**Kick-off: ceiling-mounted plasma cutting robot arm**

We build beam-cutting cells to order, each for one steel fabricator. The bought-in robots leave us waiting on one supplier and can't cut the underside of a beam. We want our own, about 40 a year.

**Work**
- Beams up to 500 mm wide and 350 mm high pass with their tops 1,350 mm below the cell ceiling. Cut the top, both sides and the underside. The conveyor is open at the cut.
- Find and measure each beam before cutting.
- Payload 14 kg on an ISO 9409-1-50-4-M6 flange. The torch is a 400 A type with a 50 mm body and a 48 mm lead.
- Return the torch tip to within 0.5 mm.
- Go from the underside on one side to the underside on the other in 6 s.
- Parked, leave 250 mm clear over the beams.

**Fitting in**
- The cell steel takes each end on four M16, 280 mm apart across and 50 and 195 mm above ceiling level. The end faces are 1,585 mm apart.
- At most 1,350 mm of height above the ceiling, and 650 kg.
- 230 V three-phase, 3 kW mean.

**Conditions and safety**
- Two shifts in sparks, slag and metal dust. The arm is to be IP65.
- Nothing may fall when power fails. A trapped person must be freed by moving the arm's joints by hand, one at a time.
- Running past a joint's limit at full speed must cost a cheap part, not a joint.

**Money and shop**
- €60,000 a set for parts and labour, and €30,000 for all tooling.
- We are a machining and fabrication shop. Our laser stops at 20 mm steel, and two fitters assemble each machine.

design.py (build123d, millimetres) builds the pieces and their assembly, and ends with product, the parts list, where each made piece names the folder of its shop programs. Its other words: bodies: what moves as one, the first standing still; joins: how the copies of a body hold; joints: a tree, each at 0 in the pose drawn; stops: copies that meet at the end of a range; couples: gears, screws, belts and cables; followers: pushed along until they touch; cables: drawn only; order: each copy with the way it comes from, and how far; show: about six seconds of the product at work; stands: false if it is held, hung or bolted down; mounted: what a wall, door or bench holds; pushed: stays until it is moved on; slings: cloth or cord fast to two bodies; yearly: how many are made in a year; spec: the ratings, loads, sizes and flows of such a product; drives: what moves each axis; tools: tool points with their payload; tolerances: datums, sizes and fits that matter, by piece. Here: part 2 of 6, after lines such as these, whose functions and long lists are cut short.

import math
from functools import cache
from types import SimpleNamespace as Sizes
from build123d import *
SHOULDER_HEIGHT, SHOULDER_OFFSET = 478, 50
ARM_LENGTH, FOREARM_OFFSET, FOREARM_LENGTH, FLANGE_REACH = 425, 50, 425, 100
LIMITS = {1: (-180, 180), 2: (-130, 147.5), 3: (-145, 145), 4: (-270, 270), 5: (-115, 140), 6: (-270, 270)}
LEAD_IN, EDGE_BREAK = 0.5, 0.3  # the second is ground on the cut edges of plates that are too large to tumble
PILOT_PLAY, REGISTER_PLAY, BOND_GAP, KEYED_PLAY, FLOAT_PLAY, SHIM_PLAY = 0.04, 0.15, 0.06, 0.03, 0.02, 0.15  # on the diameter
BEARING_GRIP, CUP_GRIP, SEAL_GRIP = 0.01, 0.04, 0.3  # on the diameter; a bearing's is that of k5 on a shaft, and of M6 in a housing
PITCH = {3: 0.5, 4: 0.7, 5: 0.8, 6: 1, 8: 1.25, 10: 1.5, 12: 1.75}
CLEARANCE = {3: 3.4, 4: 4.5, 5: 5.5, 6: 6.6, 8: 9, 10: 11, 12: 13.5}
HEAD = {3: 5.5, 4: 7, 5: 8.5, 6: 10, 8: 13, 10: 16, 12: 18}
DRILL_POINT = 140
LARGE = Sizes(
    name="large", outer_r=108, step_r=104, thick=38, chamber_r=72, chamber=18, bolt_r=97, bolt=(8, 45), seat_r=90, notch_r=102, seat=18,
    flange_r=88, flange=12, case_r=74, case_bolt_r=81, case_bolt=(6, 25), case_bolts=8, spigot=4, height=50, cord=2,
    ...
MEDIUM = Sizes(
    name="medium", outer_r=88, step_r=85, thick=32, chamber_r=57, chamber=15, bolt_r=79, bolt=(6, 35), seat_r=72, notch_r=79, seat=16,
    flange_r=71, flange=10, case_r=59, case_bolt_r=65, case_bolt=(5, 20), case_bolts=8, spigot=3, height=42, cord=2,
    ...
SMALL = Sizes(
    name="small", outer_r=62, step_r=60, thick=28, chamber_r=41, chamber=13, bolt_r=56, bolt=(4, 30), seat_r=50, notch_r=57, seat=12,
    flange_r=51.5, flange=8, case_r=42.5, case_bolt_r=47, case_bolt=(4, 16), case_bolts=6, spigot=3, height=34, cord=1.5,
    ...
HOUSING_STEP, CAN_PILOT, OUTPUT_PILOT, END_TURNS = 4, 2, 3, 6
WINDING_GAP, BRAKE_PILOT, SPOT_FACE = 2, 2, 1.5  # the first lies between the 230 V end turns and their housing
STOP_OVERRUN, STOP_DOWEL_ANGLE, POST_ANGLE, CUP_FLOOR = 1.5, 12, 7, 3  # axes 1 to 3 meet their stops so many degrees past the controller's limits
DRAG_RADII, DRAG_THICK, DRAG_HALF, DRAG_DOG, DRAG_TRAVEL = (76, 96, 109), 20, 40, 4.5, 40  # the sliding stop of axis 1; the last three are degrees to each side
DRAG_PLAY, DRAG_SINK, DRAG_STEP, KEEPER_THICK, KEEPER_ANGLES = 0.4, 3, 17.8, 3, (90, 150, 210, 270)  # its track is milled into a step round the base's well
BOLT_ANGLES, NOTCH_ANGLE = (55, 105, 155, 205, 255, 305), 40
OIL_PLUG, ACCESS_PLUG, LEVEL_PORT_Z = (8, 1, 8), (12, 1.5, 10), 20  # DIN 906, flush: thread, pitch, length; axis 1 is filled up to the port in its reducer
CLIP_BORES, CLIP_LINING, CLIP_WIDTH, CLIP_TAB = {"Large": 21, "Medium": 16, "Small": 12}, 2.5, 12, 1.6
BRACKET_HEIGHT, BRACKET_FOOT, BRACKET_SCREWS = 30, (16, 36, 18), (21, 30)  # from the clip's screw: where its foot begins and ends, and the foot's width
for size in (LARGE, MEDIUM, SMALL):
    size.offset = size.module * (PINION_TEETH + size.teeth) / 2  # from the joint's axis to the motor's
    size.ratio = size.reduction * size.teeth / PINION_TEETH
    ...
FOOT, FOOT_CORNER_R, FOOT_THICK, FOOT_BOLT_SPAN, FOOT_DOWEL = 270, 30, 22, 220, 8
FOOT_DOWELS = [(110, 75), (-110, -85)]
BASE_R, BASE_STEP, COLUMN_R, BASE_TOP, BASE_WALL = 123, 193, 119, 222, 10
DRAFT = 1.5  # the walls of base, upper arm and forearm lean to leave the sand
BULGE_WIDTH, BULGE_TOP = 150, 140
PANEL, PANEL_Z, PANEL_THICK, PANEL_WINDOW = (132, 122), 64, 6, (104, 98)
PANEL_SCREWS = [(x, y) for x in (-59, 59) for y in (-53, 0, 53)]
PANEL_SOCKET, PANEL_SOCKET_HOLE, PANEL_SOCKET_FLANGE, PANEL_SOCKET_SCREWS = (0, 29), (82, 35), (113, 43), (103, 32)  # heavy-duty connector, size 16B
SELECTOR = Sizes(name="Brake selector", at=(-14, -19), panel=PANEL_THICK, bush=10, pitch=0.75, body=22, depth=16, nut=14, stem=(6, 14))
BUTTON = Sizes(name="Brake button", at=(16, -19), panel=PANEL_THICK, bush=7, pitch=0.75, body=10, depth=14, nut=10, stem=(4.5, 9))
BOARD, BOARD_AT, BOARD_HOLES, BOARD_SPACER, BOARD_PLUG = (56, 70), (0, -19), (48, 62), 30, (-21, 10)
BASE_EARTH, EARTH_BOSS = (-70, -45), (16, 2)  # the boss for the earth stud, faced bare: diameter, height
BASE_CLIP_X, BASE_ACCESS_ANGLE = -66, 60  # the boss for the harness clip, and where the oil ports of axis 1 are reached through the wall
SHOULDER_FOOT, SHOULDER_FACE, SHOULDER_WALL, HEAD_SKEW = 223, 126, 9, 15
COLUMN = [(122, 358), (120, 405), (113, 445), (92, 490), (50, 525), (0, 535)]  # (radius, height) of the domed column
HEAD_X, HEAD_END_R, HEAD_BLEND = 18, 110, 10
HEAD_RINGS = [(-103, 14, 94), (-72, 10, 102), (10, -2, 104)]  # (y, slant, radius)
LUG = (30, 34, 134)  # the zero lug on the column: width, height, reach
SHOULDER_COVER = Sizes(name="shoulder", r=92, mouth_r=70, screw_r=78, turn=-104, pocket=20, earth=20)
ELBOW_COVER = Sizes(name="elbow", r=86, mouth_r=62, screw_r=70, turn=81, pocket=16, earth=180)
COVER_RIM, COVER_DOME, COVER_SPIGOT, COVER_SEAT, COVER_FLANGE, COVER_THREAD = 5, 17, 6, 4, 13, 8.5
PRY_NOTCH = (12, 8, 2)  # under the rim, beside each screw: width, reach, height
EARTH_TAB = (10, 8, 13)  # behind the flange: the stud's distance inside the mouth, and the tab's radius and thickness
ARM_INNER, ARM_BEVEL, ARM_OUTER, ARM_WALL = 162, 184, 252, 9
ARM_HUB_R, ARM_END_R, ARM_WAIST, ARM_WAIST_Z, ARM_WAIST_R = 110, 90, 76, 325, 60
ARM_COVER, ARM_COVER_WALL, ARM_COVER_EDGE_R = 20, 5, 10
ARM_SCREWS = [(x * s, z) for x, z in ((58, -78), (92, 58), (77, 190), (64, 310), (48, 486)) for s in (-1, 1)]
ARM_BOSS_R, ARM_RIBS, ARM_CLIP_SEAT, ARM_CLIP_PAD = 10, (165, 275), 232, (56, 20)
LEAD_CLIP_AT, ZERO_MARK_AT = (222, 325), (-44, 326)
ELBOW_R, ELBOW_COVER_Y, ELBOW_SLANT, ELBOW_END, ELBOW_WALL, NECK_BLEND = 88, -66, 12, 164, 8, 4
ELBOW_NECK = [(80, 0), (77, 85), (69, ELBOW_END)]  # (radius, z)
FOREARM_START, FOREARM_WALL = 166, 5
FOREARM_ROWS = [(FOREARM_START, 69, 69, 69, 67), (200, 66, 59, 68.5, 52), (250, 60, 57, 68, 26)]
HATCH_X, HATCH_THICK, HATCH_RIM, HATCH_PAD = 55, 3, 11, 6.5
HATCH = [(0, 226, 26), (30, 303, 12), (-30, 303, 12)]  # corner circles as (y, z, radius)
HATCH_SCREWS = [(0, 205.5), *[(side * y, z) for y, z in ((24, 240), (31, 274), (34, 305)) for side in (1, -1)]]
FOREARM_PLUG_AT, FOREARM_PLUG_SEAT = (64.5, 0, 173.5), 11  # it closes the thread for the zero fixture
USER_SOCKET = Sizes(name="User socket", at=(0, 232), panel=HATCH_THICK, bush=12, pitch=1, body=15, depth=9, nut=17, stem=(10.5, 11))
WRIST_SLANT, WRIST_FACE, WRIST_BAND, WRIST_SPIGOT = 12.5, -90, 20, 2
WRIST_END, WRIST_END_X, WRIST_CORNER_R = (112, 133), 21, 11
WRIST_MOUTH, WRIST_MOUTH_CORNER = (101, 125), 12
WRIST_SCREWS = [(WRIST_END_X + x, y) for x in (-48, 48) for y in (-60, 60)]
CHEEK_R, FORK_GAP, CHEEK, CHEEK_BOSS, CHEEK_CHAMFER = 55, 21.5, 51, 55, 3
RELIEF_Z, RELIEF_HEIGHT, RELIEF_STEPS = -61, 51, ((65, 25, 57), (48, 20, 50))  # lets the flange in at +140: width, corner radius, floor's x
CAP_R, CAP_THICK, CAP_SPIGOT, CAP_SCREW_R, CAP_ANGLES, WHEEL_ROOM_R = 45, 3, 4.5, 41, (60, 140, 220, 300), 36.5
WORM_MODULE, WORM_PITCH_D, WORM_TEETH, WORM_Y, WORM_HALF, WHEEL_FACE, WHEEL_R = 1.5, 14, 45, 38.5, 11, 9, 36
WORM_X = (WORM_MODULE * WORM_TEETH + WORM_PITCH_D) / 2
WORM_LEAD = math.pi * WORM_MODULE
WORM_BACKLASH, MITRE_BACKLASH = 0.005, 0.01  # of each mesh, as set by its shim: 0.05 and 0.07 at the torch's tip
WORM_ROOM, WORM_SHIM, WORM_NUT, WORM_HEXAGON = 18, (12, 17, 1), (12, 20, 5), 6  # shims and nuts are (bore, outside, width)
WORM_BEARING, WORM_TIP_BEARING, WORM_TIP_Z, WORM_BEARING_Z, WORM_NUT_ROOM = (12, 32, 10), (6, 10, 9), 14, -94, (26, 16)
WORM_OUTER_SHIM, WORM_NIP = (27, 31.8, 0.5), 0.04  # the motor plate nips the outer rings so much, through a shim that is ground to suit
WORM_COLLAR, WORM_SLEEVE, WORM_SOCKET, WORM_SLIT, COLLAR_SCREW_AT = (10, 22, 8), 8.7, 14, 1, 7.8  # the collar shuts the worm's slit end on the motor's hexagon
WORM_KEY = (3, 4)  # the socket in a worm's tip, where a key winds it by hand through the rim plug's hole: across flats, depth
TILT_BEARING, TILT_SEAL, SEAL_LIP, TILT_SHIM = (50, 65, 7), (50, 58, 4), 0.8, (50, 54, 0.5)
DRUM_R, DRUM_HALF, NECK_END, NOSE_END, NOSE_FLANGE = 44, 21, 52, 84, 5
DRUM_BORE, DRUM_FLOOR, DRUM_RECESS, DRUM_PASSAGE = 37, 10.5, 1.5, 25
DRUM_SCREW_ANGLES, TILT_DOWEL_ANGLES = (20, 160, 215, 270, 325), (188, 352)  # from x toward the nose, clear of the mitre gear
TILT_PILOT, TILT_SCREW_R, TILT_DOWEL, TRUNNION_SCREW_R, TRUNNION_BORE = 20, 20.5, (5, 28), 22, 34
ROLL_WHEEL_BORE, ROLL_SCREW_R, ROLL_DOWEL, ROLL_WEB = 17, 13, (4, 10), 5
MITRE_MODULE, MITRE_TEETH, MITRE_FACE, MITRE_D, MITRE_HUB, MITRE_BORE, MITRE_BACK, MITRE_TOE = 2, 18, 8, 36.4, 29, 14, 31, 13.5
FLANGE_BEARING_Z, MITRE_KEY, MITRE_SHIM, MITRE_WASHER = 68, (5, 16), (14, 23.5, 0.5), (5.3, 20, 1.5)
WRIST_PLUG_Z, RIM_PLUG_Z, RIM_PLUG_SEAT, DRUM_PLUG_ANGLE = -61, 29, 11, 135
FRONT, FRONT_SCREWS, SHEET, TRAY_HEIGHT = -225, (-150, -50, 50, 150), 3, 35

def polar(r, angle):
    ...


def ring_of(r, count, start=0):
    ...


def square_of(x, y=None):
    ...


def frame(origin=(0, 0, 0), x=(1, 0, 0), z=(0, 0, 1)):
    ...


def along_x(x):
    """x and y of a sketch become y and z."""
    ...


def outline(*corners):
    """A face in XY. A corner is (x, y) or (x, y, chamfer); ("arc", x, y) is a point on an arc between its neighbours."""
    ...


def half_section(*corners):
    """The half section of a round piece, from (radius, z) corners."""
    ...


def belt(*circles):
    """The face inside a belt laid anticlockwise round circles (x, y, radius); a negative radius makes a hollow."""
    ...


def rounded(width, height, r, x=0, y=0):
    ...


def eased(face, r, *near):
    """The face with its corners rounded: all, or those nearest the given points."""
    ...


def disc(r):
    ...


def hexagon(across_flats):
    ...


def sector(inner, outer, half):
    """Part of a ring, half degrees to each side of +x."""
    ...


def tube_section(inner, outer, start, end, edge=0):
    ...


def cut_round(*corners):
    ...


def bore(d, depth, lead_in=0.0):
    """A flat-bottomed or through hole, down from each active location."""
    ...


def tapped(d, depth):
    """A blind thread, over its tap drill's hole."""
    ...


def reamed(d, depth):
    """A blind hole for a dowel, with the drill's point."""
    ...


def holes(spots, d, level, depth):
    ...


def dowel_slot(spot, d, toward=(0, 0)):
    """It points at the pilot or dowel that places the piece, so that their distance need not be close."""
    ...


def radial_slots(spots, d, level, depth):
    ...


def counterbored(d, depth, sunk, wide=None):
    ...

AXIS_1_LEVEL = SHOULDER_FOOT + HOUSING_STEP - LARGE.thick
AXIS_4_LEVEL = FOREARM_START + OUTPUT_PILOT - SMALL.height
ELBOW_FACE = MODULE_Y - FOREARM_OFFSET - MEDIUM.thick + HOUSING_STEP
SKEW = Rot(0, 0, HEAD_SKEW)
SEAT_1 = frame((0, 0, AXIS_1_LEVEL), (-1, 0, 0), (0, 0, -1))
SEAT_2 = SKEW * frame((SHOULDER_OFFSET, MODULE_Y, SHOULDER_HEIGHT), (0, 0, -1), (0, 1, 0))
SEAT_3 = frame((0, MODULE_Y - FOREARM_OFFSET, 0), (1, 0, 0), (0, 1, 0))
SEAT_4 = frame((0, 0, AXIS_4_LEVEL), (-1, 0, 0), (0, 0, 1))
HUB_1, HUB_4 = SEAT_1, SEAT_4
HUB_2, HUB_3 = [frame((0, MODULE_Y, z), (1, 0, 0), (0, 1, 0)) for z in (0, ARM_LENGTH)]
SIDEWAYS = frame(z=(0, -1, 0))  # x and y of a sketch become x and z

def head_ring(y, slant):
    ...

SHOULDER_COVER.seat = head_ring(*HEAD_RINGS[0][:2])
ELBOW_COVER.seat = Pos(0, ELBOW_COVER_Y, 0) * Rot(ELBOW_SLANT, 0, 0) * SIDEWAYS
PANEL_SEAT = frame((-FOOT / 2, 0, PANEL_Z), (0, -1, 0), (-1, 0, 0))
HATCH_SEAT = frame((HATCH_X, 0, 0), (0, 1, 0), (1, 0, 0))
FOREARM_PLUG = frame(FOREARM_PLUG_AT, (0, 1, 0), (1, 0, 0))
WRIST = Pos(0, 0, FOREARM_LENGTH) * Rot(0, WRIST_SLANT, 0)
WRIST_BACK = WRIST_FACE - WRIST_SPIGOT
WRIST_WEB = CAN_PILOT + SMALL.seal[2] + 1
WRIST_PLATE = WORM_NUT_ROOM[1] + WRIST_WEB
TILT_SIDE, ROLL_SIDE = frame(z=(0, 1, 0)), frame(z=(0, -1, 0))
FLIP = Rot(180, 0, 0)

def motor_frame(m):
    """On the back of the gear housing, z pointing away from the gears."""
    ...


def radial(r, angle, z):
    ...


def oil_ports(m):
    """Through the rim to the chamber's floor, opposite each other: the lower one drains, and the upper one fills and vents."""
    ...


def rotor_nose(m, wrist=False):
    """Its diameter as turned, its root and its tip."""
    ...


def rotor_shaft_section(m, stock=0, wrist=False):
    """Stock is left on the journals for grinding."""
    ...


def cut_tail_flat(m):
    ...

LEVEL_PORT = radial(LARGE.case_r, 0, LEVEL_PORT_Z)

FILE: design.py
def make_motor_plug(plug):
    r, thread, ring, gland = plug.d / 2, plug.thread / 2, plug.nose + 6, 0.75 * plug.length
    with BuildPart() as body:
        revolve(half_section((0, plug.nose + 0.5), (thread, plug.nose + 0.5), (thread, 0), (r, 0, LEAD_IN), (r, ring, LEAD_IN), (r - 1.5, ring), (r - 1.5, gland), (0, gland)), Axis.Z)
        extrude(Pos(0, 0, gland) * hexagon(plug.d - 5), plug.length - gland)
    return body.part


# Harness clips and their brackets

def clip_offsets(size):
    """From the middle of the loom to the clip's screw, and to the face that it lies on."""
    r = CLIP_BORES[size] / 2 + CLIP_LINING
    return r + 6, r


def make_harness_clip(size):
    """DIN 3016, closed. Its tab lies on z = 0 about the screw, and the loom runs along y beside it on +x."""
    reach, r = clip_offsets(size)
    with BuildPart() as clip:
        extrude(SIDEWAYS * Pos(reach, r) * disc(r), CLIP_WIDTH / 2, both=True)
        extrude(rounded(reach + 6, CLIP_WIDTH, 2, x=reach / 2 - 3), CLIP_TAB)
        extrude(SIDEWAYS * Pos(reach, r) * disc(CLIP_BORES[size] / 2), CLIP_WIDTH, both=True, mode=Mode.SUBTRACT)
        holes([(0, 0)], CLEARANCE[5], CLIP_TAB, CLIP_TAB)
    return clip.part


def bracket_wall():
    """As x and z, above its bend. It leans over the output's bolts, toward the loom."""
    start, end, _ = BRACKET_FOOT
    root, top = 2 * SHEET, BRACKET_HEIGHT + CLIP_WIDTH / 2 + 1
    return outline((-end, root), (-start, root), (-start, root + 4), (12, top - CLIP_WIDTH - 2), (12, top), (-10, top), (-end, root + 4))


BRACKET_CLIP, BRACKET_HOLES = frame((0, 0, BRACKET_HEIGHT), z=(0, 1, 0)), [(-x, 9) for x in BRACKET_SCREWS]


def make_harness_bracket():
    """Its foot lies on z = 0, and the clip on its face at y = 0."""
    start, end, width = BRACKET_FOOT
    with BuildPart() as bracket:
        extrude(along_x(-end) * folded([(-SHEET, 3 * SHEET), (-SHEET, 0), (width - SHEET, 0)], SHEET, SHEET), end - start)
        extrude(SIDEWAYS * bracket_wall(), SHEET)
        holes(BRACKET_HOLES, CLEARANCE[4], SHEET, SHEET)
        with Locations(BRACKET_CLIP):
            bore(5, SHEET)
    return bracket.part


def bracket_spot(size, seat):
    """Where a bracket stands whose clip, of that size, lies round the seat's z."""
    reach, r = clip_offsets(size)
    return seat * Pos(-reach, -r)


def bracket_screws(size, seat):
    return [bracket_spot(size, seat) * Pos(spot) for spot in BRACKET_HOLES]


# End stops of axes 1 to 3
# A dowelled finger on the reducer's flange carries a crush cup on each side, and these meet a lug in the next link. A cup is changed after a crash.
# A large cup folds at about 35 kN (45 once its folds close) and a medium one at 19 kN; with the brake, each stops the stretched arm and its rated load from top speed.
# The drives' peak torque, 9.5 and 5.2 kN there, leaves them whole, and the safety board takes the torque off as soon as a limit is passed.

def stop_top(m):
    return m.height - OUTPUT_PILOT - 2


def stop_screw_spots(m):
    return [polar(m.case_bolt_r, side * 180 / m.case_bolts) for side in (-1, 1)]


def stop_dowel_spots(m):
    return [polar(m.case_bolt_r, side * STOP_DOWEL_ANGLE) for side in (-1, 1)]


def cup_angle(m):
    """From the finger's middle to the cup's, where the cup lies along its circle."""
    return POST_ANGLE + math.degrees(math.atan(m.cup[2] / 2 / m.cup_at[0]))


def cup_seats(m):
    r, z = m.cup_at
    return [Rot(0, 0, side * cup_angle(m)) * frame((r, -side * m.cup[2] / 2, z), z=(0, side, 0)) for side in (1, -1)]


def stop_half(m):
    """From the finger's middle to the edge of a cup that meets the lug first."""
    d, _, length = m.cup
    return cup_angle(m) + math.degrees(math.atan(length / 2 / (m.cup_at[0] - d / 2)))


def stop_foot_outline(m):
    """Its ends let the module's bolts pass."""
    half, inner, end = 180 / m.case_bolts + 6, m.case_r + 0.5, m.bolt_r - HEAD[m.bolt[0]] / 2 - 2.5
    return eased(outline(polar(end, -half), ("arc", m.stop_reach, 0), polar(end, half), polar(inner, half), ("arc", inner, 0), polar(inner, -half)), 2)


def stop_post_outline(m):
    """A wedge, whose faces are square to the cups."""
    slope, (x, y, _) = math.tan(math.radians(cup_angle(m))), cup_seats(m)[0].position
    inner, outer = [(reach, y + (reach - x) * slope) for reach in (m.case_r + 1, m.stop_reach - 1.2)]
    return eased(outline(outer, inner, (inner[0], -inner[1]), (outer[0], -outer[1])), 1)


def cup_thread(m):
    d, length = m.cup_screw
    return length - CUP_FLOOR + 1.5 * PITCH[d] + 0.05


def make_stop_finger(m):
    """It lies on +x, under two of the reducer's screws; the dowels take the blow, and the cups lie over them and keep them in."""
    foot, d = m.flange + m.stop_foot, m.case_bolt[0]
    with BuildPart() as finger:
        extrude(Pos(0, 0, m.flange) * stop_foot_outline(m), m.stop_foot)
        extrude(Pos(0, 0, foot) * stop_post_outline(m), stop_top(m) - foot)
        with Locations((0, 0, foot)), Locations(*stop_screw_spots(m)):
            counterbored(d, m.stop_foot, d)
        holes(stop_dowel_spots(m), m.stop_dowel[0], foot, m.stop_foot)
        with Locations(*cup_seats(m)):
            tapped(m.cup_screw[0], cup_thread(m))
    return finger.part


def crush_cup_section(m):
    """The bevel on its rim starts the first fold."""
    (d, wall, length), hole = m.cup, CLEARANCE[m.cup_screw[0]] / 2
    return half_section((hole, 0), (d / 2, 0, 0.3), (d / 2, length, wall / 2), (d / 2 - wall, length), (d / 2 - wall, CUP_FLOOR), (hole, CUP_FLOOR))


def make_crush_cup(m):
    with BuildPart() as cup:
        revolve(crush_cup_section(m), Axis.Z)
    return cup.part


def stop_lug(m, axis):
    """Cast in the reducer's well, over the arc that the cups never reach; in the hub's frame, about +x."""
    inner, (low, high) = m.case_r + 2.5, LIMITS[axis]
    half = 180 - (high - low) / 2 - STOP_OVERRUN - stop_half(m)
    rings = [(m.height - OUTPUT_PILOT + 1, -0.3), (m.flange + m.stop_foot + 2, 0.3)]
    return Solid.make_loft([Pos(0, 0, z) * sector(inner + inset, m.stop_reach + 6, half - math.degrees(inset / inner)).outer_wire() for z, inset in rings], ruled=True)


DRAG_CORNER = 8.2


def drag_stop_outline():
    tip, inner, outer = DRAG_RADII
    stop = (sector(inner, outer, DRAG_HALF) + sector(tip, inner + 1, DRAG_DOG)).face()
    stop = eased(stop, DRAG_CORNER, *[polar(outer, side * DRAG_HALF) for side in (-1, 1)])
    return eased(stop, 4.2, *[polar(inner, side * DRAG_DOG) for side in (-1, 1)])


def drag_track():
    """Its outer wall and its sunk floor guide the stop, and its ends take the blow."""
    tip, _, outer = DRAG_RADII
    return eased(sector(tip - DRAG_PLAY, outer + DRAG_PLAY, DRAG_HALF + DRAG_TRAVEL), DRAG_CORNER)


def make_drag_stop():
    """The finger drags it by its dog to the end of its track, so that axis 1 can turn a little over half a turn each way. It runs in grease."""
    with BuildPart() as stop:
        extrude(drag_stop_outline(), DRAG_THICK)
    return stop.part


KEEPER_SCREWS = [polar(sum(DRAG_RADII[1:]) / 2, angle) for angle in KEEPER_ANGLES]


def make_drag_keeper():
    """It lies on the step's milled face, and the hung stop lies on it."""
    with BuildPart() as keeper:
        extrude(disc(DRAG_RADII[2] - 1) - disc(DRAG_RADII[1]), KEEPER_THICK)
        holes(KEEPER_SCREWS, CLEARANCE[4], KEEPER_THICK, KEEPER_THICK)
    return keeper.part


# The castings' seats for the modules

def seat_opening(m, stock=0):
    """A round opening with a notch that lets the motor pass."""
    r, notch = m.seat_r - stock, m.notch_r - stock
    ends = [polar(notch - 2.5, side * (NOTCH_ANGLE - 7)) for side in (-1, 1)]
    return eased(outline(ends[0], ("arc", notch, 0), ends[1], polar(r, NOTCH_ANGLE + 6), ("arc", -r, 0), polar(r, -NOTCH_ANGLE - 6)), 12, *ends)


def seat_thread(m):
    return m.bolt[1] - (m.thick - m.bolt[0] - 0.5) + 1.5 * PITCH[m.bolt[0]] + 0.05


def cut_module_seat(m, seat):
    floor = seat * Pos(0, 0, -m.thick)
    with Locations(floor * Pos(0, 0, HOUSING_STEP)):
        bore(2 * m.step_r, HOUSING_STEP, LEAD_IN)
    extrude(floor * seat_opening(m), -m.seat, mode=Mode.SUBTRACT)
    with Locations(floor), Locations(*[polar(m.bolt_r, angle) for angle in BOLT_ANGLES]):
        tapped(m.bolt[0], seat_thread(m))
    with Locations(floor * Pos(m.seat_dowel_at)):
        reamed(m.case_dowel[0], m.case_dowel[1] / 2)


def spot_face_d(m):
    return m.washer[1] + 2


def hub_pad_r(m):
    return m.output_bolt_r + spot_face_d(m) / 2 + 2


def cut_output_hub(m, hub):
    """Pilot, pin hole, spot-faced bolt circle and cable hole of the link that a reducer carries."""
    thick = m.floor + SPOT_FACE
    with Locations(hub * Pos(0, 0, m.height - OUTPUT_PILOT) * FLIP):
        bore(2 * m.output_r + PILOT_PLAY, OUTPUT_PILOT, LEAD_IN)
    with Locations(hub * Pos(0, 0, m.height + thick)):
        bore(2 * m.tube_bore_r + 3, thick)
        with PolarLocations(m.output_bolt_r, m.output_bolts):
            counterbored(m.output_bolt[0], thick, SPOT_FACE, spot_face_d(m))
        with Locations(m.output_pin_seat):
            bore(m.output_pin[0], thick)


# Base

def lean(height):
    return height * math.tan(math.radians(DRAFT))


BASE_FLOOR = AXIS_1_LEVEL - LARGE.height - LARGE.floor - SPOT_FACE
BASE_WELL = AXIS_1_LEVEL - LARGE.height + OUTPUT_PILOT
DRAG_SEAT = Pos(0, 0, BASE_WELL) * Rot(0, 0, 180 - HEAD_SKEW)  # opposite the finger when axis 1 stands at 0
BASE_BORE_R = LARGE.outer_r + 2
BASE_EARTH_SEAT = Pos(*BASE_EARTH, BASE_FLOOR + 3 - EARTH_BOSS[1]) * FLIP
LOOM_Z = PANEL_Z + PANEL_SOCKET[1]
BASE_CLIP_SEAT = frame((BASE_CLIP_X, clip_offsets("Large")[0], LOOM_Z + clip_offsets("Large")[1]), (0, -1, 0), (0, 0, -1))


def base_access_ports():
    """Turned to them, axis 1 shows its drain and its level port."""
    drain, level = [(SEAT_1 * port).position.Z for port in (oil_ports(LARGE)[0], LEVEL_PORT)]
    return [radial(COLUMN_R + lean(BASE_TOP - drain), BASE_ACCESS_ANGLE, drain), radial(BASE_R + lean(BASE_STEP - level), BASE_ACCESS_ANGLE, level)]


def bulge(inset, top, stock=0):
    """The connector housing at the back, which narrows away from the foot; stock is milled off its face."""
    rings = [(z, inset + lean(z)) for z in (0, top - 16)] + [(top, inset + 17)]
    return Solid.make_loft([(Pos(0, 0, z) * rounded(100 - 2 * cut, BULGE_WIDTH + 6 - 2 * cut, 16, x=-FOOT / 2 + 46 - stock)).outer_wire() for z, cut in rings], ruled=True)


def base_skin():
    step, step_r = BASE_WELL + DRAG_STEP + 2, DRAG_RADII[1] + 0.5  # the step is cast with stock on its face
    with BuildPart() as base:
        section = outline((0, 0), (BASE_R + lean(BASE_STEP), 0), (BASE_R, BASE_STEP - 2), (COLUMN_R + lean(BASE_TOP - BASE_STEP), BASE_STEP + 1), (COLUMN_R, BASE_TOP),
                          (BASE_BORE_R + lean(BASE_TOP - step), BASE_TOP), (BASE_BORE_R, step), (step_r + lean(DRAG_STEP), step), (step_r, BASE_WELL), (0, BASE_WELL))
        revolve(Plane.XZ * eased(section, 2, (step_r, BASE_WELL)), Axis.Z)
        extrude(rounded(FOOT, FOOT, FOOT_CORNER_R), FOOT_THICK, taper=DRAFT)
        add(bulge(0, BULGE_TOP, 1.5))
    return base.part


def base_room():
    wall_r = BASE_R - BASE_WALL
    with BuildPart() as room:
        revolve(half_section((0, 0), (wall_r + lean(BASE_STEP), 0), (wall_r + lean(BASE_STEP - BASE_FLOOR), BASE_FLOOR - 3), (wall_r - 4, BASE_FLOOR + 3),
                             (hub_pad_r(LARGE) + 4, BASE_FLOOR + 3), (hub_pad_r(LARGE), BASE_FLOOR), (0, BASE_FLOOR)), Axis.Z)
        add(bulge(BASE_WALL + 2, BULGE_TOP - 11))
        extrude(BASE_EARTH_SEAT * Pos(0, 0, -2 * EARTH_BOSS[1]) * disc(EARTH_BOSS[0] / 2), 3 * EARTH_BOSS[1], taper=5, mode=Mode.SUBTRACT)
        extrude(BASE_CLIP_SEAT * disc(CLIP_WIDTH / 2 + 2), BASE_CLIP_SEAT.position.Z - BASE_FLOOR - 4, taper=-5, mode=Mode.SUBTRACT)
    return room.part


def foot_slot():
    first, second = FOOT_DOWELS
    return dowel_slot(second, FOOT_DOWEL, first)


def make_base():
    with BuildPart() as base:
        add(base_skin())
        add(base_room(), mode=Mode.SUBTRACT)
        extrude(PANEL_SEAT * rounded(2 * BULGE_WIDTH, 2 * BULGE_TOP + 20, 5), 10, mode=Mode.SUBTRACT)
        extrude(PANEL_SEAT * rounded(*PANEL_WINDOW, 8.5), -24, mode=Mode.SUBTRACT)
        with Locations(PANEL_SEAT), Locations(*PANEL_SCREWS):
            tapped(4, 8)
        with Locations((0, 0, FOOT_THICK)), Locations(*square_of(FOOT_BOLT_SPAN)):
            counterbored(12, FOOT_THICK, 1, wide=26)
        holes(FOOT_DOWELS[:1], FOOT_DOWEL, FOOT_THICK, FOOT_THICK)
        extrude(foot_slot(), FOOT_THICK, mode=Mode.SUBTRACT)
        cut_output_hub(LARGE, HUB_1)
        extrude(DRAG_SEAT * Pos(0, 0, DRAG_STEP) * disc(BASE_BORE_R), 2, mode=Mode.SUBTRACT)
        extrude(DRAG_SEAT * Pos(0, 0, -DRAG_SINK) * drag_track(), DRAG_SINK + DRAG_STEP, mode=Mode.SUBTRACT)
        with Locations(DRAG_SEAT * Pos(0, 0, DRAG_STEP)), Locations(*KEEPER_SCREWS):
            tapped(4, 8.5)
        with Locations(*[port * Pos(0, 0, 1) for port in base_access_ports()]):
            bore(ACCESS_PLUG[0], 2 * BASE_WALL)
        extrude(BASE_EARTH_SEAT * disc(EARTH_BOSS[0] / 2 + 1), EARTH_BOSS[1], mode=Mode.SUBTRACT)
        with Locations(BASE_EARTH_SEAT, BASE_CLIP_SEAT):
            tapped(5, 8.5)
    return base.part


def make_connector_plate():
    with BuildPart() as plate:
        with BuildSketch():
            RectangleRounded(*PANEL, 7)
            with Locations(*PANEL_SCREWS):
                Circle(CLEARANCE[4] / 2, mode=Mode.SUBTRACT)
            with Locations(PANEL_SOCKET):
                RectangleRounded(*PANEL_SOCKET_HOLE, 3, mode=Mode.SUBTRACT)
                with GridLocations(*PANEL_SOCKET_SCREWS, 2, 2):
                    Circle(2, mode=Mode.SUBTRACT)
            for switch in (SELECTOR, BUTTON):
                with Locations(switch.at):
                    Circle(switch.bush / 2 + 0.2, mode=Mode.SUBTRACT)
            with Locations(BOARD_AT), GridLocations(*BOARD_HOLES[::-1], 2, 2):
                Circle(1.5, mode=Mode.SUBTRACT)
        extrude(amount=PANEL_THICK)
    return plate.part


def make_connector_gasket():
    with BuildPart() as gasket:
        with BuildSketch():
            RectangleRounded(*PANEL, 7)
            RectangleRounded(*PANEL_WINDOW, 8.5, mode=Mode.SUBTRACT)
            with Locations(*PANEL_SCREWS):
                Circle(CLEARANCE[4] / 2, mode=Mode.SUBTRACT)
        extrude(amount=1)
    return gasket.part


def make_brake_board():
    with BuildPart() as board:
        with BuildSketch():
            Rectangle(*BOARD)
            with GridLocations(*BOARD_HOLES, 2, 2):
                Circle(1.6, mode=Mode.SUBTRACT)
        extrude(amount=1.6)
    return board.part


# Shoulder

def shoulder_body(wall=0):
    """Column and head. With a wall: the room inside them, between the three flanges."""
    flange = (HOUSING_STEP + LARGE.seat) * bool(wall)
    dome = [Vector(r * (1 - wall / COLUMN[0][0]), 0, z - wall * (z - COLUMN[0][1]) / (COLUMN[-1][1] - COLUMN[0][1])) for r, z in COLUMN]
    foot = [dome[-1], Vector(0, 0, SHOULDER_FOOT + flange), Vector(COLUMN_R - wall, 0, SHOULDER_FOOT + flange), dome[0]]
    profile = Wire([*Wire.make_polygon(foot, close=False).edges(), Edge.make_spline(dome, [Vector(-0.02, 0, 1), Vector(-1, 0, 0)])])
    rings = [head_ring(y, slant) * Wire.make_circle(r - wall) for y, slant, r in HEAD_RINGS]
    if wall:
        rings[0] = SHOULDER_COVER.seat * Pos(0, 0, -COVER_FLANGE) * Wire.make_circle(HEAD_RINGS[0][2] - wall + 2)
    centre = SHOULDER_OFFSET - flange * math.tan(math.radians(HEAD_SKEW))
    rings.append(SKEW * Pos(centre, SHOULDER_FACE - flange, SHOULDER_HEIGHT) * SIDEWAYS * Wire.make_circle(HEAD_END_R - wall - bool(wall)))
    column = Solid.revolve(Face(profile), 360, Axis.Z).rotate(Axis.Z, 90)
    column -= SHOULDER_COVER.seat * Pos(0, 0, -COVER_FLANGE if wall else -1) * Solid.make_cylinder(HEAD_RINGS[0][2] - 3, 40)
    if wall:
        column -= SEAT_2 * Pos(0, 0, -LARGE.thick - LARGE.seat) * Solid.make_cylinder(HEAD_END_R - 2, 40)
        column += SEAT_2 * motor_frame(LARGE) * Pos(0, 0, LARGE.seat - 1) * Solid.make_cylinder(LARGE.can_r + 2, 40)
    body = column + Solid.make_loft(rings)
    return body - earth_tab(SHOULDER_COVER) if wall else body.fillet(HEAD_BLEND, [body.edges().sort_by(SortBy.LENGTH)[-1]])


def shoulder_skin():
    width, height, reach = LUG
    with BuildPart() as skin:
        add(shoulder_body())
        extrude(frame((COLUMN_R - 6, 0, SHOULDER_FOOT + 3 + height / 2), (0, 1, 0), (1, 0, 0)) * rounded(width, height, 6), reach - COLUMN_R + 6, taper=3)
    return skin.part


def cover_screw_spots(cover):
    return ring_of(cover.screw_r, 2, cover.turn)


def cover_earth(cover):
    """The link's earth stud, which a driver reaches through the mouth."""
    return cover.seat * Rot(0, 0, cover.earth) * Pos(cover.mouth_r - EARTH_TAB[0], 0, -COVER_FLANGE - 1) * Rot(0, 0, -120)


def earth_tab(cover):
    inset, r, thick = EARTH_TAB
    tab = belt((cover.mouth_r - inset, 0, r), (cover.r - 2 * r + 5, 0, r + 2))
    return cover.seat * Rot(0, 0, cover.earth) * Pos(0, 0, -COVER_FLANGE - 1) * Solid.extrude(tab, (0, 0, -thick))


def pry_notches(cover):
    width, reach, _ = PRY_NOTCH
    return [Rot(0, 0, cover.turn + turn) * rounded(2 * reach + 8, width, 4.5, x=cover.r + 4) for turn in (25, 205)]


def cut_cover_seat(cover):
    with Locations(cover_earth(cover)):
        tapped(5, 8.5)
    with Locations(cover.seat):
        bore(2 * cover.mouth_r, COVER_FLANGE + 1, 1)
        with Locations(*cover_screw_spots(cover)):
            tapped(5, COVER_THREAD)


def make_shoulder():
    with BuildPart() as shoulder:
        add(shoulder_skin())
        add(shoulder_body(SHOULDER_WALL), mode=Mode.SUBTRACT)
        cut_module_seat(LARGE, SEAT_1)
        cut_module_seat(LARGE, SEAT_2)
        cut_cover_seat(SHOULDER_COVER)
    return shoulder.part


def round_cover_section(cover):
    spigot, groove, rise = cover.mouth_r - 0.05, cover.mouth_r - 1.6, COVER_DOME - COVER_RIM
    crown_r = (cover.r ** 2 + rise ** 2) / (2 * rise)
    crown = ("arc", cover.r / 2, COVER_DOME - crown_r + math.sqrt(crown_r ** 2 - cover.r ** 2 / 4))
    return half_section(
        (0, COVER_DOME), crown, (cover.r, COVER_RIM), (cover.r, 0, 0.8), (spigot, 0), (spigot, -1.6), (groove, -1.6), (groove, -4.3), (spigot, -4.3),
        (spigot, -COVER_SPIGOT, LEAD_IN), (cover.mouth_r - 6, -COVER_SPIGOT), (cover.mouth_r - 6, 6), (0, 6))


def make_round_cover(cover):
    large, small = cover_screw_spots(cover)
    with BuildPart() as lid:
        revolve(round_cover_section(cover), Axis.Z)
        extrude(pry_notches(cover), PRY_NOTCH[2], mode=Mode.SUBTRACT)
        with Locations((*large, COVER_DOME)):
            counterbored(5, COVER_DOME, COVER_DOME - COVER_SEAT + 1, wide=cover.pocket)
        with Locations((*small, COVER_DOME)):
            counterbored(5, COVER_DOME, COVER_DOME - COVER_SEAT + 1)
    return lid.part


# Upper arm

def arm_outline(inset=0, waist_inset=None):
    """Seen along y, as x and z."""
    hollow = ARM_WAIST_R + (inset if waist_inset is None else waist_inset)
    right, left = [(side * (ARM_WAIST + ARM_WAIST_R), ARM_WAIST_Z, -hollow) for side in (1, -1)]
    return belt((0, 0, ARM_HUB_R - inset), right, (0, ARM_LENGTH, ARM_END_R - inset), left)


def across(y):
    return Pos(0, y, 0) * SIDEWAYS


ARM_HUBS = ((LARGE, HUB_2), (MEDIUM, HUB_3))
ARM_EARTH = HUB_2 * Pos(30, -66, LARGE.height + LARGE.floor + SPOT_FACE - 2) * Rot(0, 0, -90)
LEAD_CLIP_SEAT = frame((ARM_WAIST + 1, *LEAD_CLIP_AT), (0, 0, 1), (1, 0, 0))


def reducer_room_r(m):
    return m.stop_reach + 2.5


def arm_room():
    """The hollow under the cover, round ribs and bosses."""
    slope, floor = lean(ARM_OUTER - ARM_BEVEL), ARM_INNER + ARM_WALL
    inside = [(ARM_OUTER, ARM_WALL, ARM_WALL), (ARM_BEVEL + 3, ARM_WALL + slope, ARM_WALL + slope), (floor, 16, 26)]
    with BuildPart() as room:
        loft([across(y) * arm_outline(*insets) for y, *insets in inside], ruled=True)
        for m, hub in ARM_HUBS:
            r, top = m.flange_r + 17, m.height + m.floor + SPOT_FACE
            add(hub * Solid.revolve(half_section((0, 0), (r + 2, 0), (r, top - 2), (hub_pad_r(m) + 3, top - 2), (hub_pad_r(m), top), (0, top)), 360, Axis.Z), mode=Mode.SUBTRACT)
        for z in ARM_RIBS:
            extrude(across(floor - 1) * rounded(2 * ARM_HUB_R, 9, 1, y=z), floor - ARM_CLIP_SEAT - 1 + 6, taper=1, mode=Mode.SUBTRACT)
            extrude(across(floor - 1) * rounded(*ARM_CLIP_PAD, 8, y=z), floor - ARM_CLIP_SEAT - 1, taper=DRAFT, mode=Mode.SUBTRACT)
        with Locations(across(ARM_OUTER)), Locations(*ARM_SCREWS):
            Cone(ARM_BOSS_R, ARM_BOSS_R + 2, ARM_OUTER - floor, align=(Align.CENTER, Align.CENTER, Align.MIN), mode=Mode.SUBTRACT)
        extrude(across(ARM_OUTER) * rounded(22, 26, 5, x=ARM_WAIST - 8, y=ARM_WAIST_Z), ARM_OUTER - LEAD_CLIP_AT[0] + 14, taper=DRAFT, mode=Mode.SUBTRACT)
    return room.part


def arm_skin():
    """With a well and a stop lug for each reducer, and a pad for the lead's clip."""
    slope = lean(ARM_OUTER - ARM_BEVEL)
    outside = [(ARM_OUTER, 0, 0), (ARM_BEVEL, slope, slope), (ARM_INNER, 9, 22)]
    with BuildPart() as arm:
        loft([across(y) * arm_outline(*insets) for y, *insets in outside], ruled=True)
        extrude(across(ARM_OUTER) * rounded(22, 26, 5, x=ARM_WAIST - 8, y=ARM_WAIST_Z), ARM_OUTER - LEAD_CLIP_AT[0] + 14, taper=DRAFT)
        for m, hub in ARM_HUBS:
            r, top = reducer_room_r(m), m.height - OUTPUT_PILOT
            add(hub * Solid.revolve(half_section((0, 0), (r + lean(top), 0), (r, top - 2), (r - 2, top), (0, top)), 360, Axis.Z), mode=Mode.SUBTRACT)
        add(HUB_2 * Rot(0, 0, 90 - sum(LIMITS[2]) / 2) * stop_lug(LARGE, 2))
        add(HUB_3 * Rot(0, 0, sum(LIMITS[3]) / 2) * stop_lug(MEDIUM, 3))
    return arm.part


def arm_clip_seats():
    return [frame((-clip_offsets("Medium")[0], ARM_CLIP_SEAT, z), z=(0, 1, 0)) for z in ARM_RIBS]

def make_upper_arm():
    with BuildPart() as arm:
        add(arm_skin())
        add(arm_room(), mode=Mode.SUBTRACT)
        for m, hub in ARM_HUBS:
            cut_output_hub(m, hub)
        with Locations(*[frame((x, ARM_OUTER, z), z=(0, 1, 0)) for x, z in ARM_SCREWS]):
            tapped(5, 11)
        with Locations(*arm_clip_seats()):
            tapped(5, 8.5)
        extrude(LEAD_CLIP_SEAT * disc(10), 6, mode=Mode.SUBTRACT)
        with Locations(LEAD_CLIP_SEAT):
            tapped(8, 11)
        with Locations(ARM_EARTH):
            tapped(5, 8.5)
        with Locations(across(ARM_INNER) * Pos(*ZERO_MARK_AT)):
            bore(6, ARM_WALL)
    return arm.part


def arm_cover_pocket():
    return arm_outline(2 * ARM_BOSS_R + 2)


def make_arm_cover():
    """Lies on z = 0, with x and y as the arm's outline."""
    with BuildPart() as cover:
        extrude(arm_outline(), ARM_COVER)
        fillet(cover.faces().sort_by(Axis.Z)[-1].edges(), ARM_COVER_EDGE_R)
        extrude(arm_cover_pocket(), ARM_COVER - ARM_COVER_WALL, mode=Mode.SUBTRACT)
        with Locations((0, 0, ARM_COVER)), Locations(*ARM_SCREWS):
            counterbored(5, ARM_COVER, ARM_COVER - 10)
    return cover.part


def make_arm_gasket():
    with BuildPart() as gasket:
        extrude(arm_outline() - arm_cover_pocket(), 1)
        with Locations((0, 0, 1)), Locations(*ARM_SCREWS):
            bore(CLEARANCE[5], 1)
    return gasket.part


# Elbow

def elbow_body(wall=0):
    """Barrel and neck. With a wall: the room inside them, between the three flanges."""
    hollow = bool(wall)
    face, end = ELBOW_FACE - (HOUSING_STEP + MEDIUM.seat) * hollow, AXIS_4_LEVEL - SMALL.thick - SMALL.seat
    root, middle, top = [(r - wall, z) for r, z in ELBOW_NECK]
    neck = [root, middle, (middle[0] - 1.5, end), (0, end)] if hollow else [root, ("arc", *middle), top, (0, ELBOW_END)]
    body = across(face) * Rot(0, 0, -90) * Solid.make_cylinder(ELBOW_R - wall, 2 * ELBOW_R + 20)
    body += Solid.revolve(half_section((0, 0), *neck), 360, Axis.Z).rotate(Axis.Z, 90)
    body -= across(face) * Pos(0, 0, -40) * Solid.make_cylinder(ELBOW_R + 2, 40)
    body -= ELBOW_COVER.seat * Pos(0, 0, -COVER_FLANGE * hollow) * Solid.make_cylinder(ELBOW_R + 30, 120)
    return body - earth_tab(ELBOW_COVER) if hollow else body.fillet(NECK_BLEND, body.edges().filter_by(GeomType.BSPLINE))


NECK_BORE_R, NECK_PORT_R = SMALL.outer_r + 0.5, 73.3
NECK_PORTS = [SEAT_4 * port * Pos(0, 0, NECK_PORT_R - SMALL.outer_r) for port in oil_ports(SMALL)]  # over the oil ports of axis 4


def make_elbow():
    with BuildPart() as elbow:
        add(elbow_body())
        add(elbow_body(ELBOW_WALL), mode=Mode.SUBTRACT)
        with Locations((0, 0, ELBOW_END)):
            bore(2 * NECK_BORE_R, ELBOW_END - (AXIS_4_LEVEL - SMALL.thick + HOUSING_STEP), LEAD_IN)
        cut_module_seat(MEDIUM, SEAT_3)
        cut_module_seat(SMALL, SEAT_4)
        cut_cover_seat(ELBOW_COVER)
        with Locations(*[port * Pos(0, 0, 2) for port in NECK_PORTS]):
            bore(ACCESS_PLUG[0], NECK_PORT_R - NECK_BORE_R + 3)
    return elbow.part


# Forearm

def forearm_ring(back, front, half, r):
    """A rounded section whose flat sides lean in from the parting at y = 0."""
    ridge, corners = lean(half - r), []
    for x, y, start in ((front - r, half - r, 0), (r - back, half - r, 90), (r - back, r - half, 180), (front - r, r - half, 270)):
        first, middle, last = [(x + u, y + v) for u, v in (polar(r, start + turn) for turn in (0, 45, 90))]
        corners += [first, ("arc", *middle), last] + {90: [(-back - ridge, 0)], 270: [(front + ridge, 0)]}.get(start, [])
    return outline(*corners).outer_wire()


FOREARM_FLOOR = AXIS_4_LEVEL + SMALL.height + SMALL.floor + SPOT_FACE
FOREARM_EARTH = Pos(42, 0, FOREARM_FLOOR) * Rot(0, 0, 110)
FOREARM_BRACKET = Pos(0, 0, FOREARM_FLOOR)
FOREARM_END = WRIST * Pos(WRIST_END_X, 0, WRIST_FACE)
FOREARM_FLANGE = 12


def forearm_body(wall=0):
    """With a wall: the room inside, between floor and end flange."""
    rows = [(FOREARM_FLOOR if wall and not k else z, back - wall, front - 1.6 * wall, half - wall, r - wall * (1 if k else 1.5)) for k, (z, back, front, half, r) in enumerate(FOREARM_ROWS)]
    half_x, half_y = WRIST_END[0] / 2 - 1 - 0.7 * wall, WRIST_END[1] / 2 - 0.7 * wall
    end = FOREARM_END * Pos(0, 0, -FOREARM_FLANGE * bool(wall)) * forearm_ring(half_x - wall / 2, half_x, half_y, WRIST_CORNER_R + wall)
    body = Solid.make_loft([Pos(0, 0, z) * forearm_ring(*row) for z, *row in rows] + [end])
    return body - Pos(HATCH_X - HATCH_PAD, -100, FOREARM_ROWS[2][0] - 10) * Solid.make_box(20, 200, 100) if wall else body


def wrist_mouth(inset=0):
    x, y, corner = WRIST_MOUTH[0] / 2 - inset, WRIST_MOUTH[1] / 2 - inset, WRIST_MOUTH_CORNER - 0.6 * inset
    return eased(outline(*[(u, v, corner) for u, v in square_of(2 * x, 2 * y)]), 6.5)


def hatch_window():
    return belt(*[(y * 0.6, z - 8 * bool(y), max(r - HATCH_RIM, 9)) for y, z, r in HATCH])


def make_forearm():
    with BuildPart() as forearm:
        add(forearm_body())
        add(forearm_body(FOREARM_WALL), mode=Mode.SUBTRACT)
        cut_output_hub(SMALL, HUB_4)
        with Locations(FOREARM_EARTH):
            tapped(5, 8.5)
        with Locations(*bracket_screws("Small", FOREARM_BRACKET)):
            tapped(4, 8.5)
        extrude(FOREARM_PLUG * disc(FOREARM_PLUG_SEAT / 2), 6, mode=Mode.SUBTRACT)
        with Locations(FOREARM_PLUG):
            tapped(5, 6)
        extrude(FOREARM_END * wrist_mouth(), -FOREARM_FLANGE - 1, mode=Mode.SUBTRACT)
        with Locations(WRIST * Pos(0, 0, WRIST_FACE)), Locations(*WRIST_SCREWS):
            tapped(5, 11.5)
        extrude(HATCH_SEAT * belt(*[(y, z, r + 1) for y, z, r in HATCH]), 15, mode=Mode.SUBTRACT)
        extrude(HATCH_SEAT * hatch_window(), -14, mode=Mode.SUBTRACT)
        with Locations(HATCH_SEAT), Locations(*HATCH_SCREWS):
            bore(4, 14)
    return forearm.part


def make_forearm_cover():
    with BuildPart() as cover:
        extrude(belt(*HATCH), HATCH_THICK)
        with Locations((0, 0, HATCH_THICK)):
            with Locations(*HATCH_SCREWS):
                bore(CLEARANCE[4], HATCH_THICK)
            with Locations(USER_SOCKET.at):
                bore(USER_SOCKET.bush + 0.4, HATCH_THICK)
    return cover.part


def make_forearm_gasket():
    with BuildPart() as gasket:
        extrude(belt(*HATCH) - hatch_window(), 1)
        with Locations((0, 0, 1)), Locations(*HATCH_SCREWS):
            bore(CLEARANCE[4], 1)
    return gasket.part


# Wrist

BAND_TOP = WRIST_FACE + WRIST_BAND
WHEEL_START = WORM_Y - WHEEL_FACE / 2
TILT_SEAT = WHEEL_START - TILT_SHIM[2] - TILT_BEARING[2]
HUB_START = DRUM_HALF - DRUM_RECESS
WORM_SHOULDER = WORM_BEARING_Z + 2 * WORM_BEARING[2]
CAP_LEVEL = CHEEK_BOSS - CAP_THICK
WRIST_MOTORS = [Pos(WORM_X, y, WRIST_BACK - WRIST_PLATE) * Rot(0, 0, -90) * FLIP for y in (WORM_Y, -WORM_Y)]


def cheek_outline():
    """Seen along axis 5."""
    left, right = WRIST_END_X - WRIST_END[0] / 2, WRIST_END_X + WRIST_END[0] / 2
    return belt((0, 0, CHEEK_R), (left - 12, BAND_TOP, -12), (left + 5, BAND_TOP - 10, 5), (right - 5, BAND_TOP - 10, 5), (right - 12, BAND_TOP, 12))


def fork_gap_outline():
    """Seen along x, as y and z."""
    return rounded(2 * FORK_GAP, 160, 8.5, y=BAND_TOP + 80)


def relief_outline(width, r):
    return rounded(width, RELIEF_HEIGHT, r, y=RELIEF_Z)


def make_wrist_fork():
    with BuildPart() as fork:
        extrude(Pos(WRIST_END_X, 0, WRIST_FACE) * rounded(*WRIST_END, WRIST_CORNER_R), WRIST_BAND)
        extrude(Pos(WRIST_END_X, 0, WRIST_FACE) * wrist_mouth(0.1), -WRIST_SPIGOT)
        extrude(SIDEWAYS * cheek_outline(), CHEEK, both=True)
        boss = half_section((0, CHEEK), (CHEEK_R, CHEEK), (CHEEK_R, CHEEK_BOSS, CHEEK_CHAMFER), (0, CHEEK_BOSS))
        with Locations(TILT_SIDE, ROLL_SIDE):
            add(Solid.revolve(boss, 360, Axis.Z))
        extrude(along_x(0) * fork_gap_outline(), 2 * CHEEK_R, both=True, mode=Mode.SUBTRACT)
        for width, r, floor in RELIEF_STEPS:
            extrude(along_x(floor) * relief_outline(width, r), CHEEK_R, mode=Mode.SUBTRACT)
        with Locations(TILT_SIDE, ROLL_SIDE):
            seat_r, seal_r, lip, room = TILT_BEARING[1] / 2, TILT_SEAL[1] / 2, FORK_GAP + SEAL_LIP, TILT_SEAT + TILT_BEARING[2]
            cut_round((0, FORK_GAP), (seal_r - 2, FORK_GAP), (seal_r - 2, lip), (seal_r, lip), (seal_r, TILT_SEAT, LEAD_IN), (seat_r, TILT_SEAT), (seat_r, room, LEAD_IN),
                      (WHEEL_ROOM_R, room), (WHEEL_ROOM_R, CAP_LEVEL, LEAD_IN), (CAP_R + 0.3, CAP_LEVEL), (CAP_R + 0.3, CHEEK_BOSS), (0, CHEEK_BOSS))
            with Locations(*[(*polar(CAP_SCREW_R, angle), CAP_LEVEL) for angle in CAP_ANGLES]):
                tapped(3, 6.5)
        with Locations(*[Pos(WORM_X, y, 0) for y in (WORM_Y, -WORM_Y)]):
            seat_r, room_r, tip_r, point = WORM_BEARING[1] / 2, WORM_ROOM / 2, (WORM_TIP_BEARING[1] - CUP_GRIP) / 2, 1 / math.tan(math.radians(DRILL_POINT / 2))
            relief_r, relief, room_end, tip_end = WORM_NUT_ROOM[0] / 2, WORM_SHOULDER + WORM_SHIM[2], WORM_HALF + 1, WORM_TIP_Z + WORM_TIP_BEARING[2] + 1
            cut_round((0, WRIST_BACK), (seat_r + LEAD_IN, WRIST_BACK), (seat_r, WRIST_BACK + LEAD_IN), (seat_r, WORM_SHOULDER), (relief_r, WORM_SHOULDER), (relief_r, relief),
                      (room_r, relief), (room_r, room_end),
                      (tip_r, room_end + (room_r - tip_r) * point), (tip_r, tip_end), (0, tip_end + tip_r * point))
        with Locations(*[frame((WORM_X, side * CHEEK, WRIST_PLUG_Z), z=(0, side, 0)) for side in (1, -1)]):
            bore(5, CHEEK - WORM_Y)
        with Locations(*[(WORM_X, y, CHEEK_R) for y in (WORM_Y, -WORM_Y)]):
            bore(RIM_PLUG_SEAT, CHEEK_R - RIM_PLUG_Z)
            bore(5, CHEEK_R - WORM_TIP_Z - WORM_TIP_BEARING[2])
        with Locations((0, 0, BAND_TOP)), Locations(*WRIST_SCREWS):
            bore(CLEARANCE[5], WRIST_BAND + WRIST_SPIGOT)
        with Locations(*[motor * Pos(x, y, -WRIST_PLATE) for motor in WRIST_MOTORS for x, y in SMALL.ears]):
            tapped(3, 6.5)
    return fork.part


def wrist_motor_plate_outline():
    x, y, r = SMALL.ear[1], WORM_Y + SMALL.ear[0], SMALL.ear_r
    return belt((WORM_X + x, y, r), (WORM_X, WORM_Y, SMALL.can_r + 0.5), (WORM_X - x, y, r), (WORM_X - x, -y, r), (WORM_X, -WORM_Y, SMALL.can_r + 0.5), (WORM_X + x, -y, r))


WORM_NUT_Z = WORM_BEARING_Z - WORM_NUT[2]
WORM_END, WORM_SHANK_R = WORM_NUT_Z - WORM_SLEEVE, 8
WORM_RECESS = WRIST_BACK - WORM_BEARING_Z + WORM_OUTER_SHIM[2] - WORM_NIP
COLLARS = [Pos(WORM_X, y, WORM_NUT_Z - WORM_SLEEVE / 2) * Rot(0, 0, turn) for y, turn in ((WORM_Y, 0), (-WORM_Y, 180))]
COLLAR_SCREW = frame((COLLAR_SCREW_AT, 2.5, 0), z=(0, 1, 0))
KEY_PORTS = [collar * frame((COLLAR_SCREW_AT, 20.5, 0), z=(0, 1, 0)) for collar in COLLARS]  # a key reaches the collars' screws through them


def make_wrist_motor_plate():
    """The worms' bearings centre it, and it nips their outer rings."""
    with BuildPart() as plate:
        extrude(Pos(0, 0, WRIST_BACK) * wrist_motor_plate_outline(), -WRIST_PLATE)
        with Locations(*[(WORM_X, y, WRIST_BACK) for y in (WORM_Y, -WORM_Y)]):
            bore(WORM_BEARING[1] + PILOT_PLAY, WORM_RECESS, LEAD_IN)
            bore(*WORM_NUT_ROOM)
        with Locations(*WRIST_MOTORS):
            bore(2 * SMALL.can_r, CAN_PILOT, LEAD_IN)
            bore(SMALL.seal[1], WRIST_WEB)
            with Locations(*SMALL.ears):
                bore(CLEARANCE[3], WRIST_PLATE)
        with Locations(*[port * Pos(0, 0, 4) for port in KEY_PORTS]):
            bore(OIL_PLUG[0], 21)
    return plate.part


def make_wrist_rotor_shaft():
    """Its hexagon is clamped in the worm, whose bearings carry this end of it: so it has no front bearing to bind against."""
    _, root, tip = rotor_nose(SMALL, wrist=True)
    with BuildPart() as shaft:
        revolve(rotor_shaft_section(SMALL, wrist=True), Axis.Z)
        extrude(Pos(0, 0, root) * (disc(WORM_HEXAGON) - hexagon(WORM_HEXAGON)), tip - root, mode=Mode.SUBTRACT)
        cut_tail_flat(SMALL)
    return shaft.part


def make_worm_collar():
    """Slit on +x, where its screw draws it shut."""
    inner, outer, width = WORM_COLLAR
    with BuildPart() as collar:
        revolve(Rot(0, 0, 180) * tube_section(inner / 2, outer / 2, -width / 2, width / 2, 0.3), Axis.Z)
        Box(outer, WORM_SLIT, width, align=(Align.MIN, Align.CENTER, Align.CENTER), mode=Mode.SUBTRACT)
        with Locations(COLLAR_SCREW * Pos(0, 0, 8)):
            counterbored(3, 8 + COLLAR_SCREW.position.Y, 8, wide=5.7)
            bore(3, outer)
    return collar.part


WORM_ROOT_R, WORM_TIP_R = WORM_PITCH_D / 2 - 1.25 * WORM_MODULE, WORM_PITCH_D / 2 + WORM_MODULE


def worm_thread_width(r):
    return WORM_LEAD / 2 - 2 * (r - WORM_PITCH_D / 2) * math.tan(math.radians(20))


def make_worm():
    """Right-handed, with a groove on its -x side at z = 0. Its thread thickens toward the motor, so a thicker shim closes the mesh."""
    journal, tip, neck = (WORM_BEARING[0] + BEARING_GRIP) / 2, WORM_TIP_BEARING[0] / 2 - 0.01, WORM_ROOT_R - 0.2
    shoulder, end = WORM_SHOULDER + WORM_SHIM[2], WORM_TIP_Z + WORM_TIP_BEARING[2] - 0.5
    blank = half_section(
        (0, WORM_END), (WORM_COLLAR[0] / 2, WORM_END, 0.3), (WORM_COLLAR[0] / 2, WORM_NUT_Z), (WORM_NUT[0] / 2, WORM_NUT_Z, 0.3), (WORM_NUT[0] / 2, WORM_BEARING_Z + 1.5),
        (journal, WORM_BEARING_Z + 1.5), (journal, shoulder), (WORM_SHANK_R, shoulder),
        (WORM_SHANK_R, -WORM_HALF - 8), (neck, -WORM_HALF - 8), (neck, -WORM_HALF), (WORM_TIP_R, -WORM_HALF), (WORM_TIP_R, WORM_HALF), (tip, WORM_HALF), (tip, end, LEAD_IN), (0, end))
    groove = half_section(*[(r, side * (WORM_LEAD - worm_thread_width(r)) / 2) for r, side in ((WORM_ROOT_R, -1), (WORM_TIP_R + 0.3, -1), (WORM_TIP_R + 0.3, 1), (WORM_ROOT_R, 1))])
    turn = Solid.sweep(groove, Wire([Edge.make_helix(WORM_LEAD, WORM_LEAD, WORM_PITCH_D / 2)]), is_frenet=True)
    with BuildPart() as worm:
        revolve(Rot(0, 0, 90) * blank, Axis.Z)
        for k in range(-3, 4):
            add(Pos(0, 0, (k - 0.5) * WORM_LEAD) * turn, mode=Mode.SUBTRACT)
        extrude(Pos(0, 0, WORM_END) * hexagon(WORM_HEXAGON), WORM_SOCKET, mode=Mode.SUBTRACT)
        extrude(Pos(0, 0, end) * hexagon(WORM_KEY[0]), -WORM_KEY[1], mode=Mode.SUBTRACT)
        with Locations((0, 0, WORM_END)):
            Box(WORM_NUT[0], WORM_SLIT, WORM_SLEEVE, align=(Align.CENTER, Align.CENTER, Align.MIN), mode=Mode.SUBTRACT)
    return worm.part


def make_worm_nut():
    inner, outer, width = WORM_NUT
    with BuildPart() as nut:
        revolve(half_section((inner / 2, 0), (outer / 2, 0, 0.3), (outer / 2, width, 1.2), (inner / 2, width)), Axis.Z)
        with PolarLocations(outer / 2, 4):
            Box(3, 3, 2 * width, mode=Mode.SUBTRACT)
    return nut.part


def worm_wheel_gap(height):
    """What a hob of the worm's form takes out of the wheel, at that height over the middle of its face."""
    pitch_r, reach = WORM_MODULE * WORM_TEETH / 2, math.sqrt((WORM_TIP_R + 0.25 * WORM_MODULE) ** 2 - height ** 2)

    def edge(r, side):
        """The hob's section rolls on the wheel as a rack does."""
        angles = []
        for depth in [reach - (reach + r - WORM_X) * k / 200 for k in range(201)]:
            y = side * (worm_thread_width(math.hypot(depth, height)) + WORM_BACKLASH) / 2 + WORM_LEAD * math.atan2(height, depth) / math.tau
            swing = math.acos(min((WORM_X - depth) / r, 1))
            angles += [side * (way * swing - (way * r * math.sin(swing) - y) / pitch_r) for way in (-1, 1)]
        return Vector(*polar(r, side * math.degrees(max(angles))), WORM_Y + height)

    root, shares = WORM_X - reach, (0, 0.1, 0.25, 0.45, 0.7, 1)
    left, right = [[edge(root + (WHEEL_R + 0.1 - root) * share, side) for share in shares] for side in (1, -1)]
    return Wire([Edge.make_spline(left, parameters=shares), Edge.make_line(left[-1], right[-1]), Edge.make_spline(right, parameters=shares), Edge.make_line(right[0], left[0])])


@cache
def throated_wheel():
    """Its teeth wrap round the worm; one lies on +x at the middle of the face."""
    throat_r, top = WORM_PITCH_D / 2 - WORM_MODULE, WHEEL_START + WHEEL_FACE
    lip = math.sqrt(throat_r ** 2 - (WORM_X - WHEEL_R) ** 2)
    gap = Solid.make_loft([worm_wheel_gap((WHEEL_FACE + 0.2) * k / 6) for k in range(-3, 4)])
    with BuildPart() as wheel:
        revolve(half_section((0, WHEEL_START), (WHEEL_R, WHEEL_START), (WHEEL_R, WORM_Y - lip), ("arc", WORM_X - throat_r, WORM_Y), (WHEEL_R, WORM_Y + lip), (WHEEL_R, top), (0, top)), Axis.Z)
        with PolarLocations(0, WORM_TEETH, 180 / WORM_TEETH):
            add(gap, mode=Mode.SUBTRACT)
    return wheel.part


TILT_SCREWS, TILT_DOWELS = [[polar(TILT_SCREW_R, -angle) for angle in angles] for angles in (DRUM_SCREW_ANGLES, TILT_DOWEL_ANGLES)]
TRUNNION_SCREWS = [polar(TRUNNION_SCREW_R, angle) for angle in DRUM_SCREW_ANGLES]
ROLL_SCREWS, ROLL_DOWELS = ring_of(ROLL_SCREW_R, 4), ring_of(ROLL_SCREW_R, 2, 45)
CROSS_FLANGE = MITRE_BACK + MITRE_SHIM[2]
ROLL_HUB = CROSS_FLANGE + ROLL_WEB
TILT_DOWEL_DEPTH = 7


def make_tilt_wheel():
    top = WHEEL_START + WHEEL_FACE
    teeth = throated_wheel()
    with BuildPart() as wheel:
        add(teeth)
        with Locations(Pos(0, 0, WHEEL_START) * FLIP):
            bore(TILT_PILOT, WHEEL_FACE, LEAD_IN)
        with Locations((0, 0, top)), Locations(*TILT_SCREWS):
            counterbored(5, WHEEL_FACE, 5)
        radial_slots(TILT_DOWELS, TILT_DOWEL[0], top, WHEEL_FACE)
    return wheel.part


def make_roll_wheel():
    top, web = WHEEL_START + WHEEL_FACE, ROLL_HUB + ROLL_WEB
    teeth = throated_wheel()
    with BuildPart() as wheel:
        add(teeth)
        cut_round((0, WHEEL_START), (28, WHEEL_START), (28, ROLL_HUB), (ROLL_WHEEL_BORE / 2, ROLL_HUB, LEAD_IN), (ROLL_WHEEL_BORE / 2, web), (20, web), (20, top), (0, top))
        holes(ROLL_SCREWS, CLEARANCE[4], web, ROLL_WEB)
        radial_slots(ROLL_DOWELS, ROLL_DOWEL[0], web, ROLL_WEB)
    return wheel.part


CROSS_TIP = HUB_START + LEAD_IN  # where the cross shaft's far bearing begins
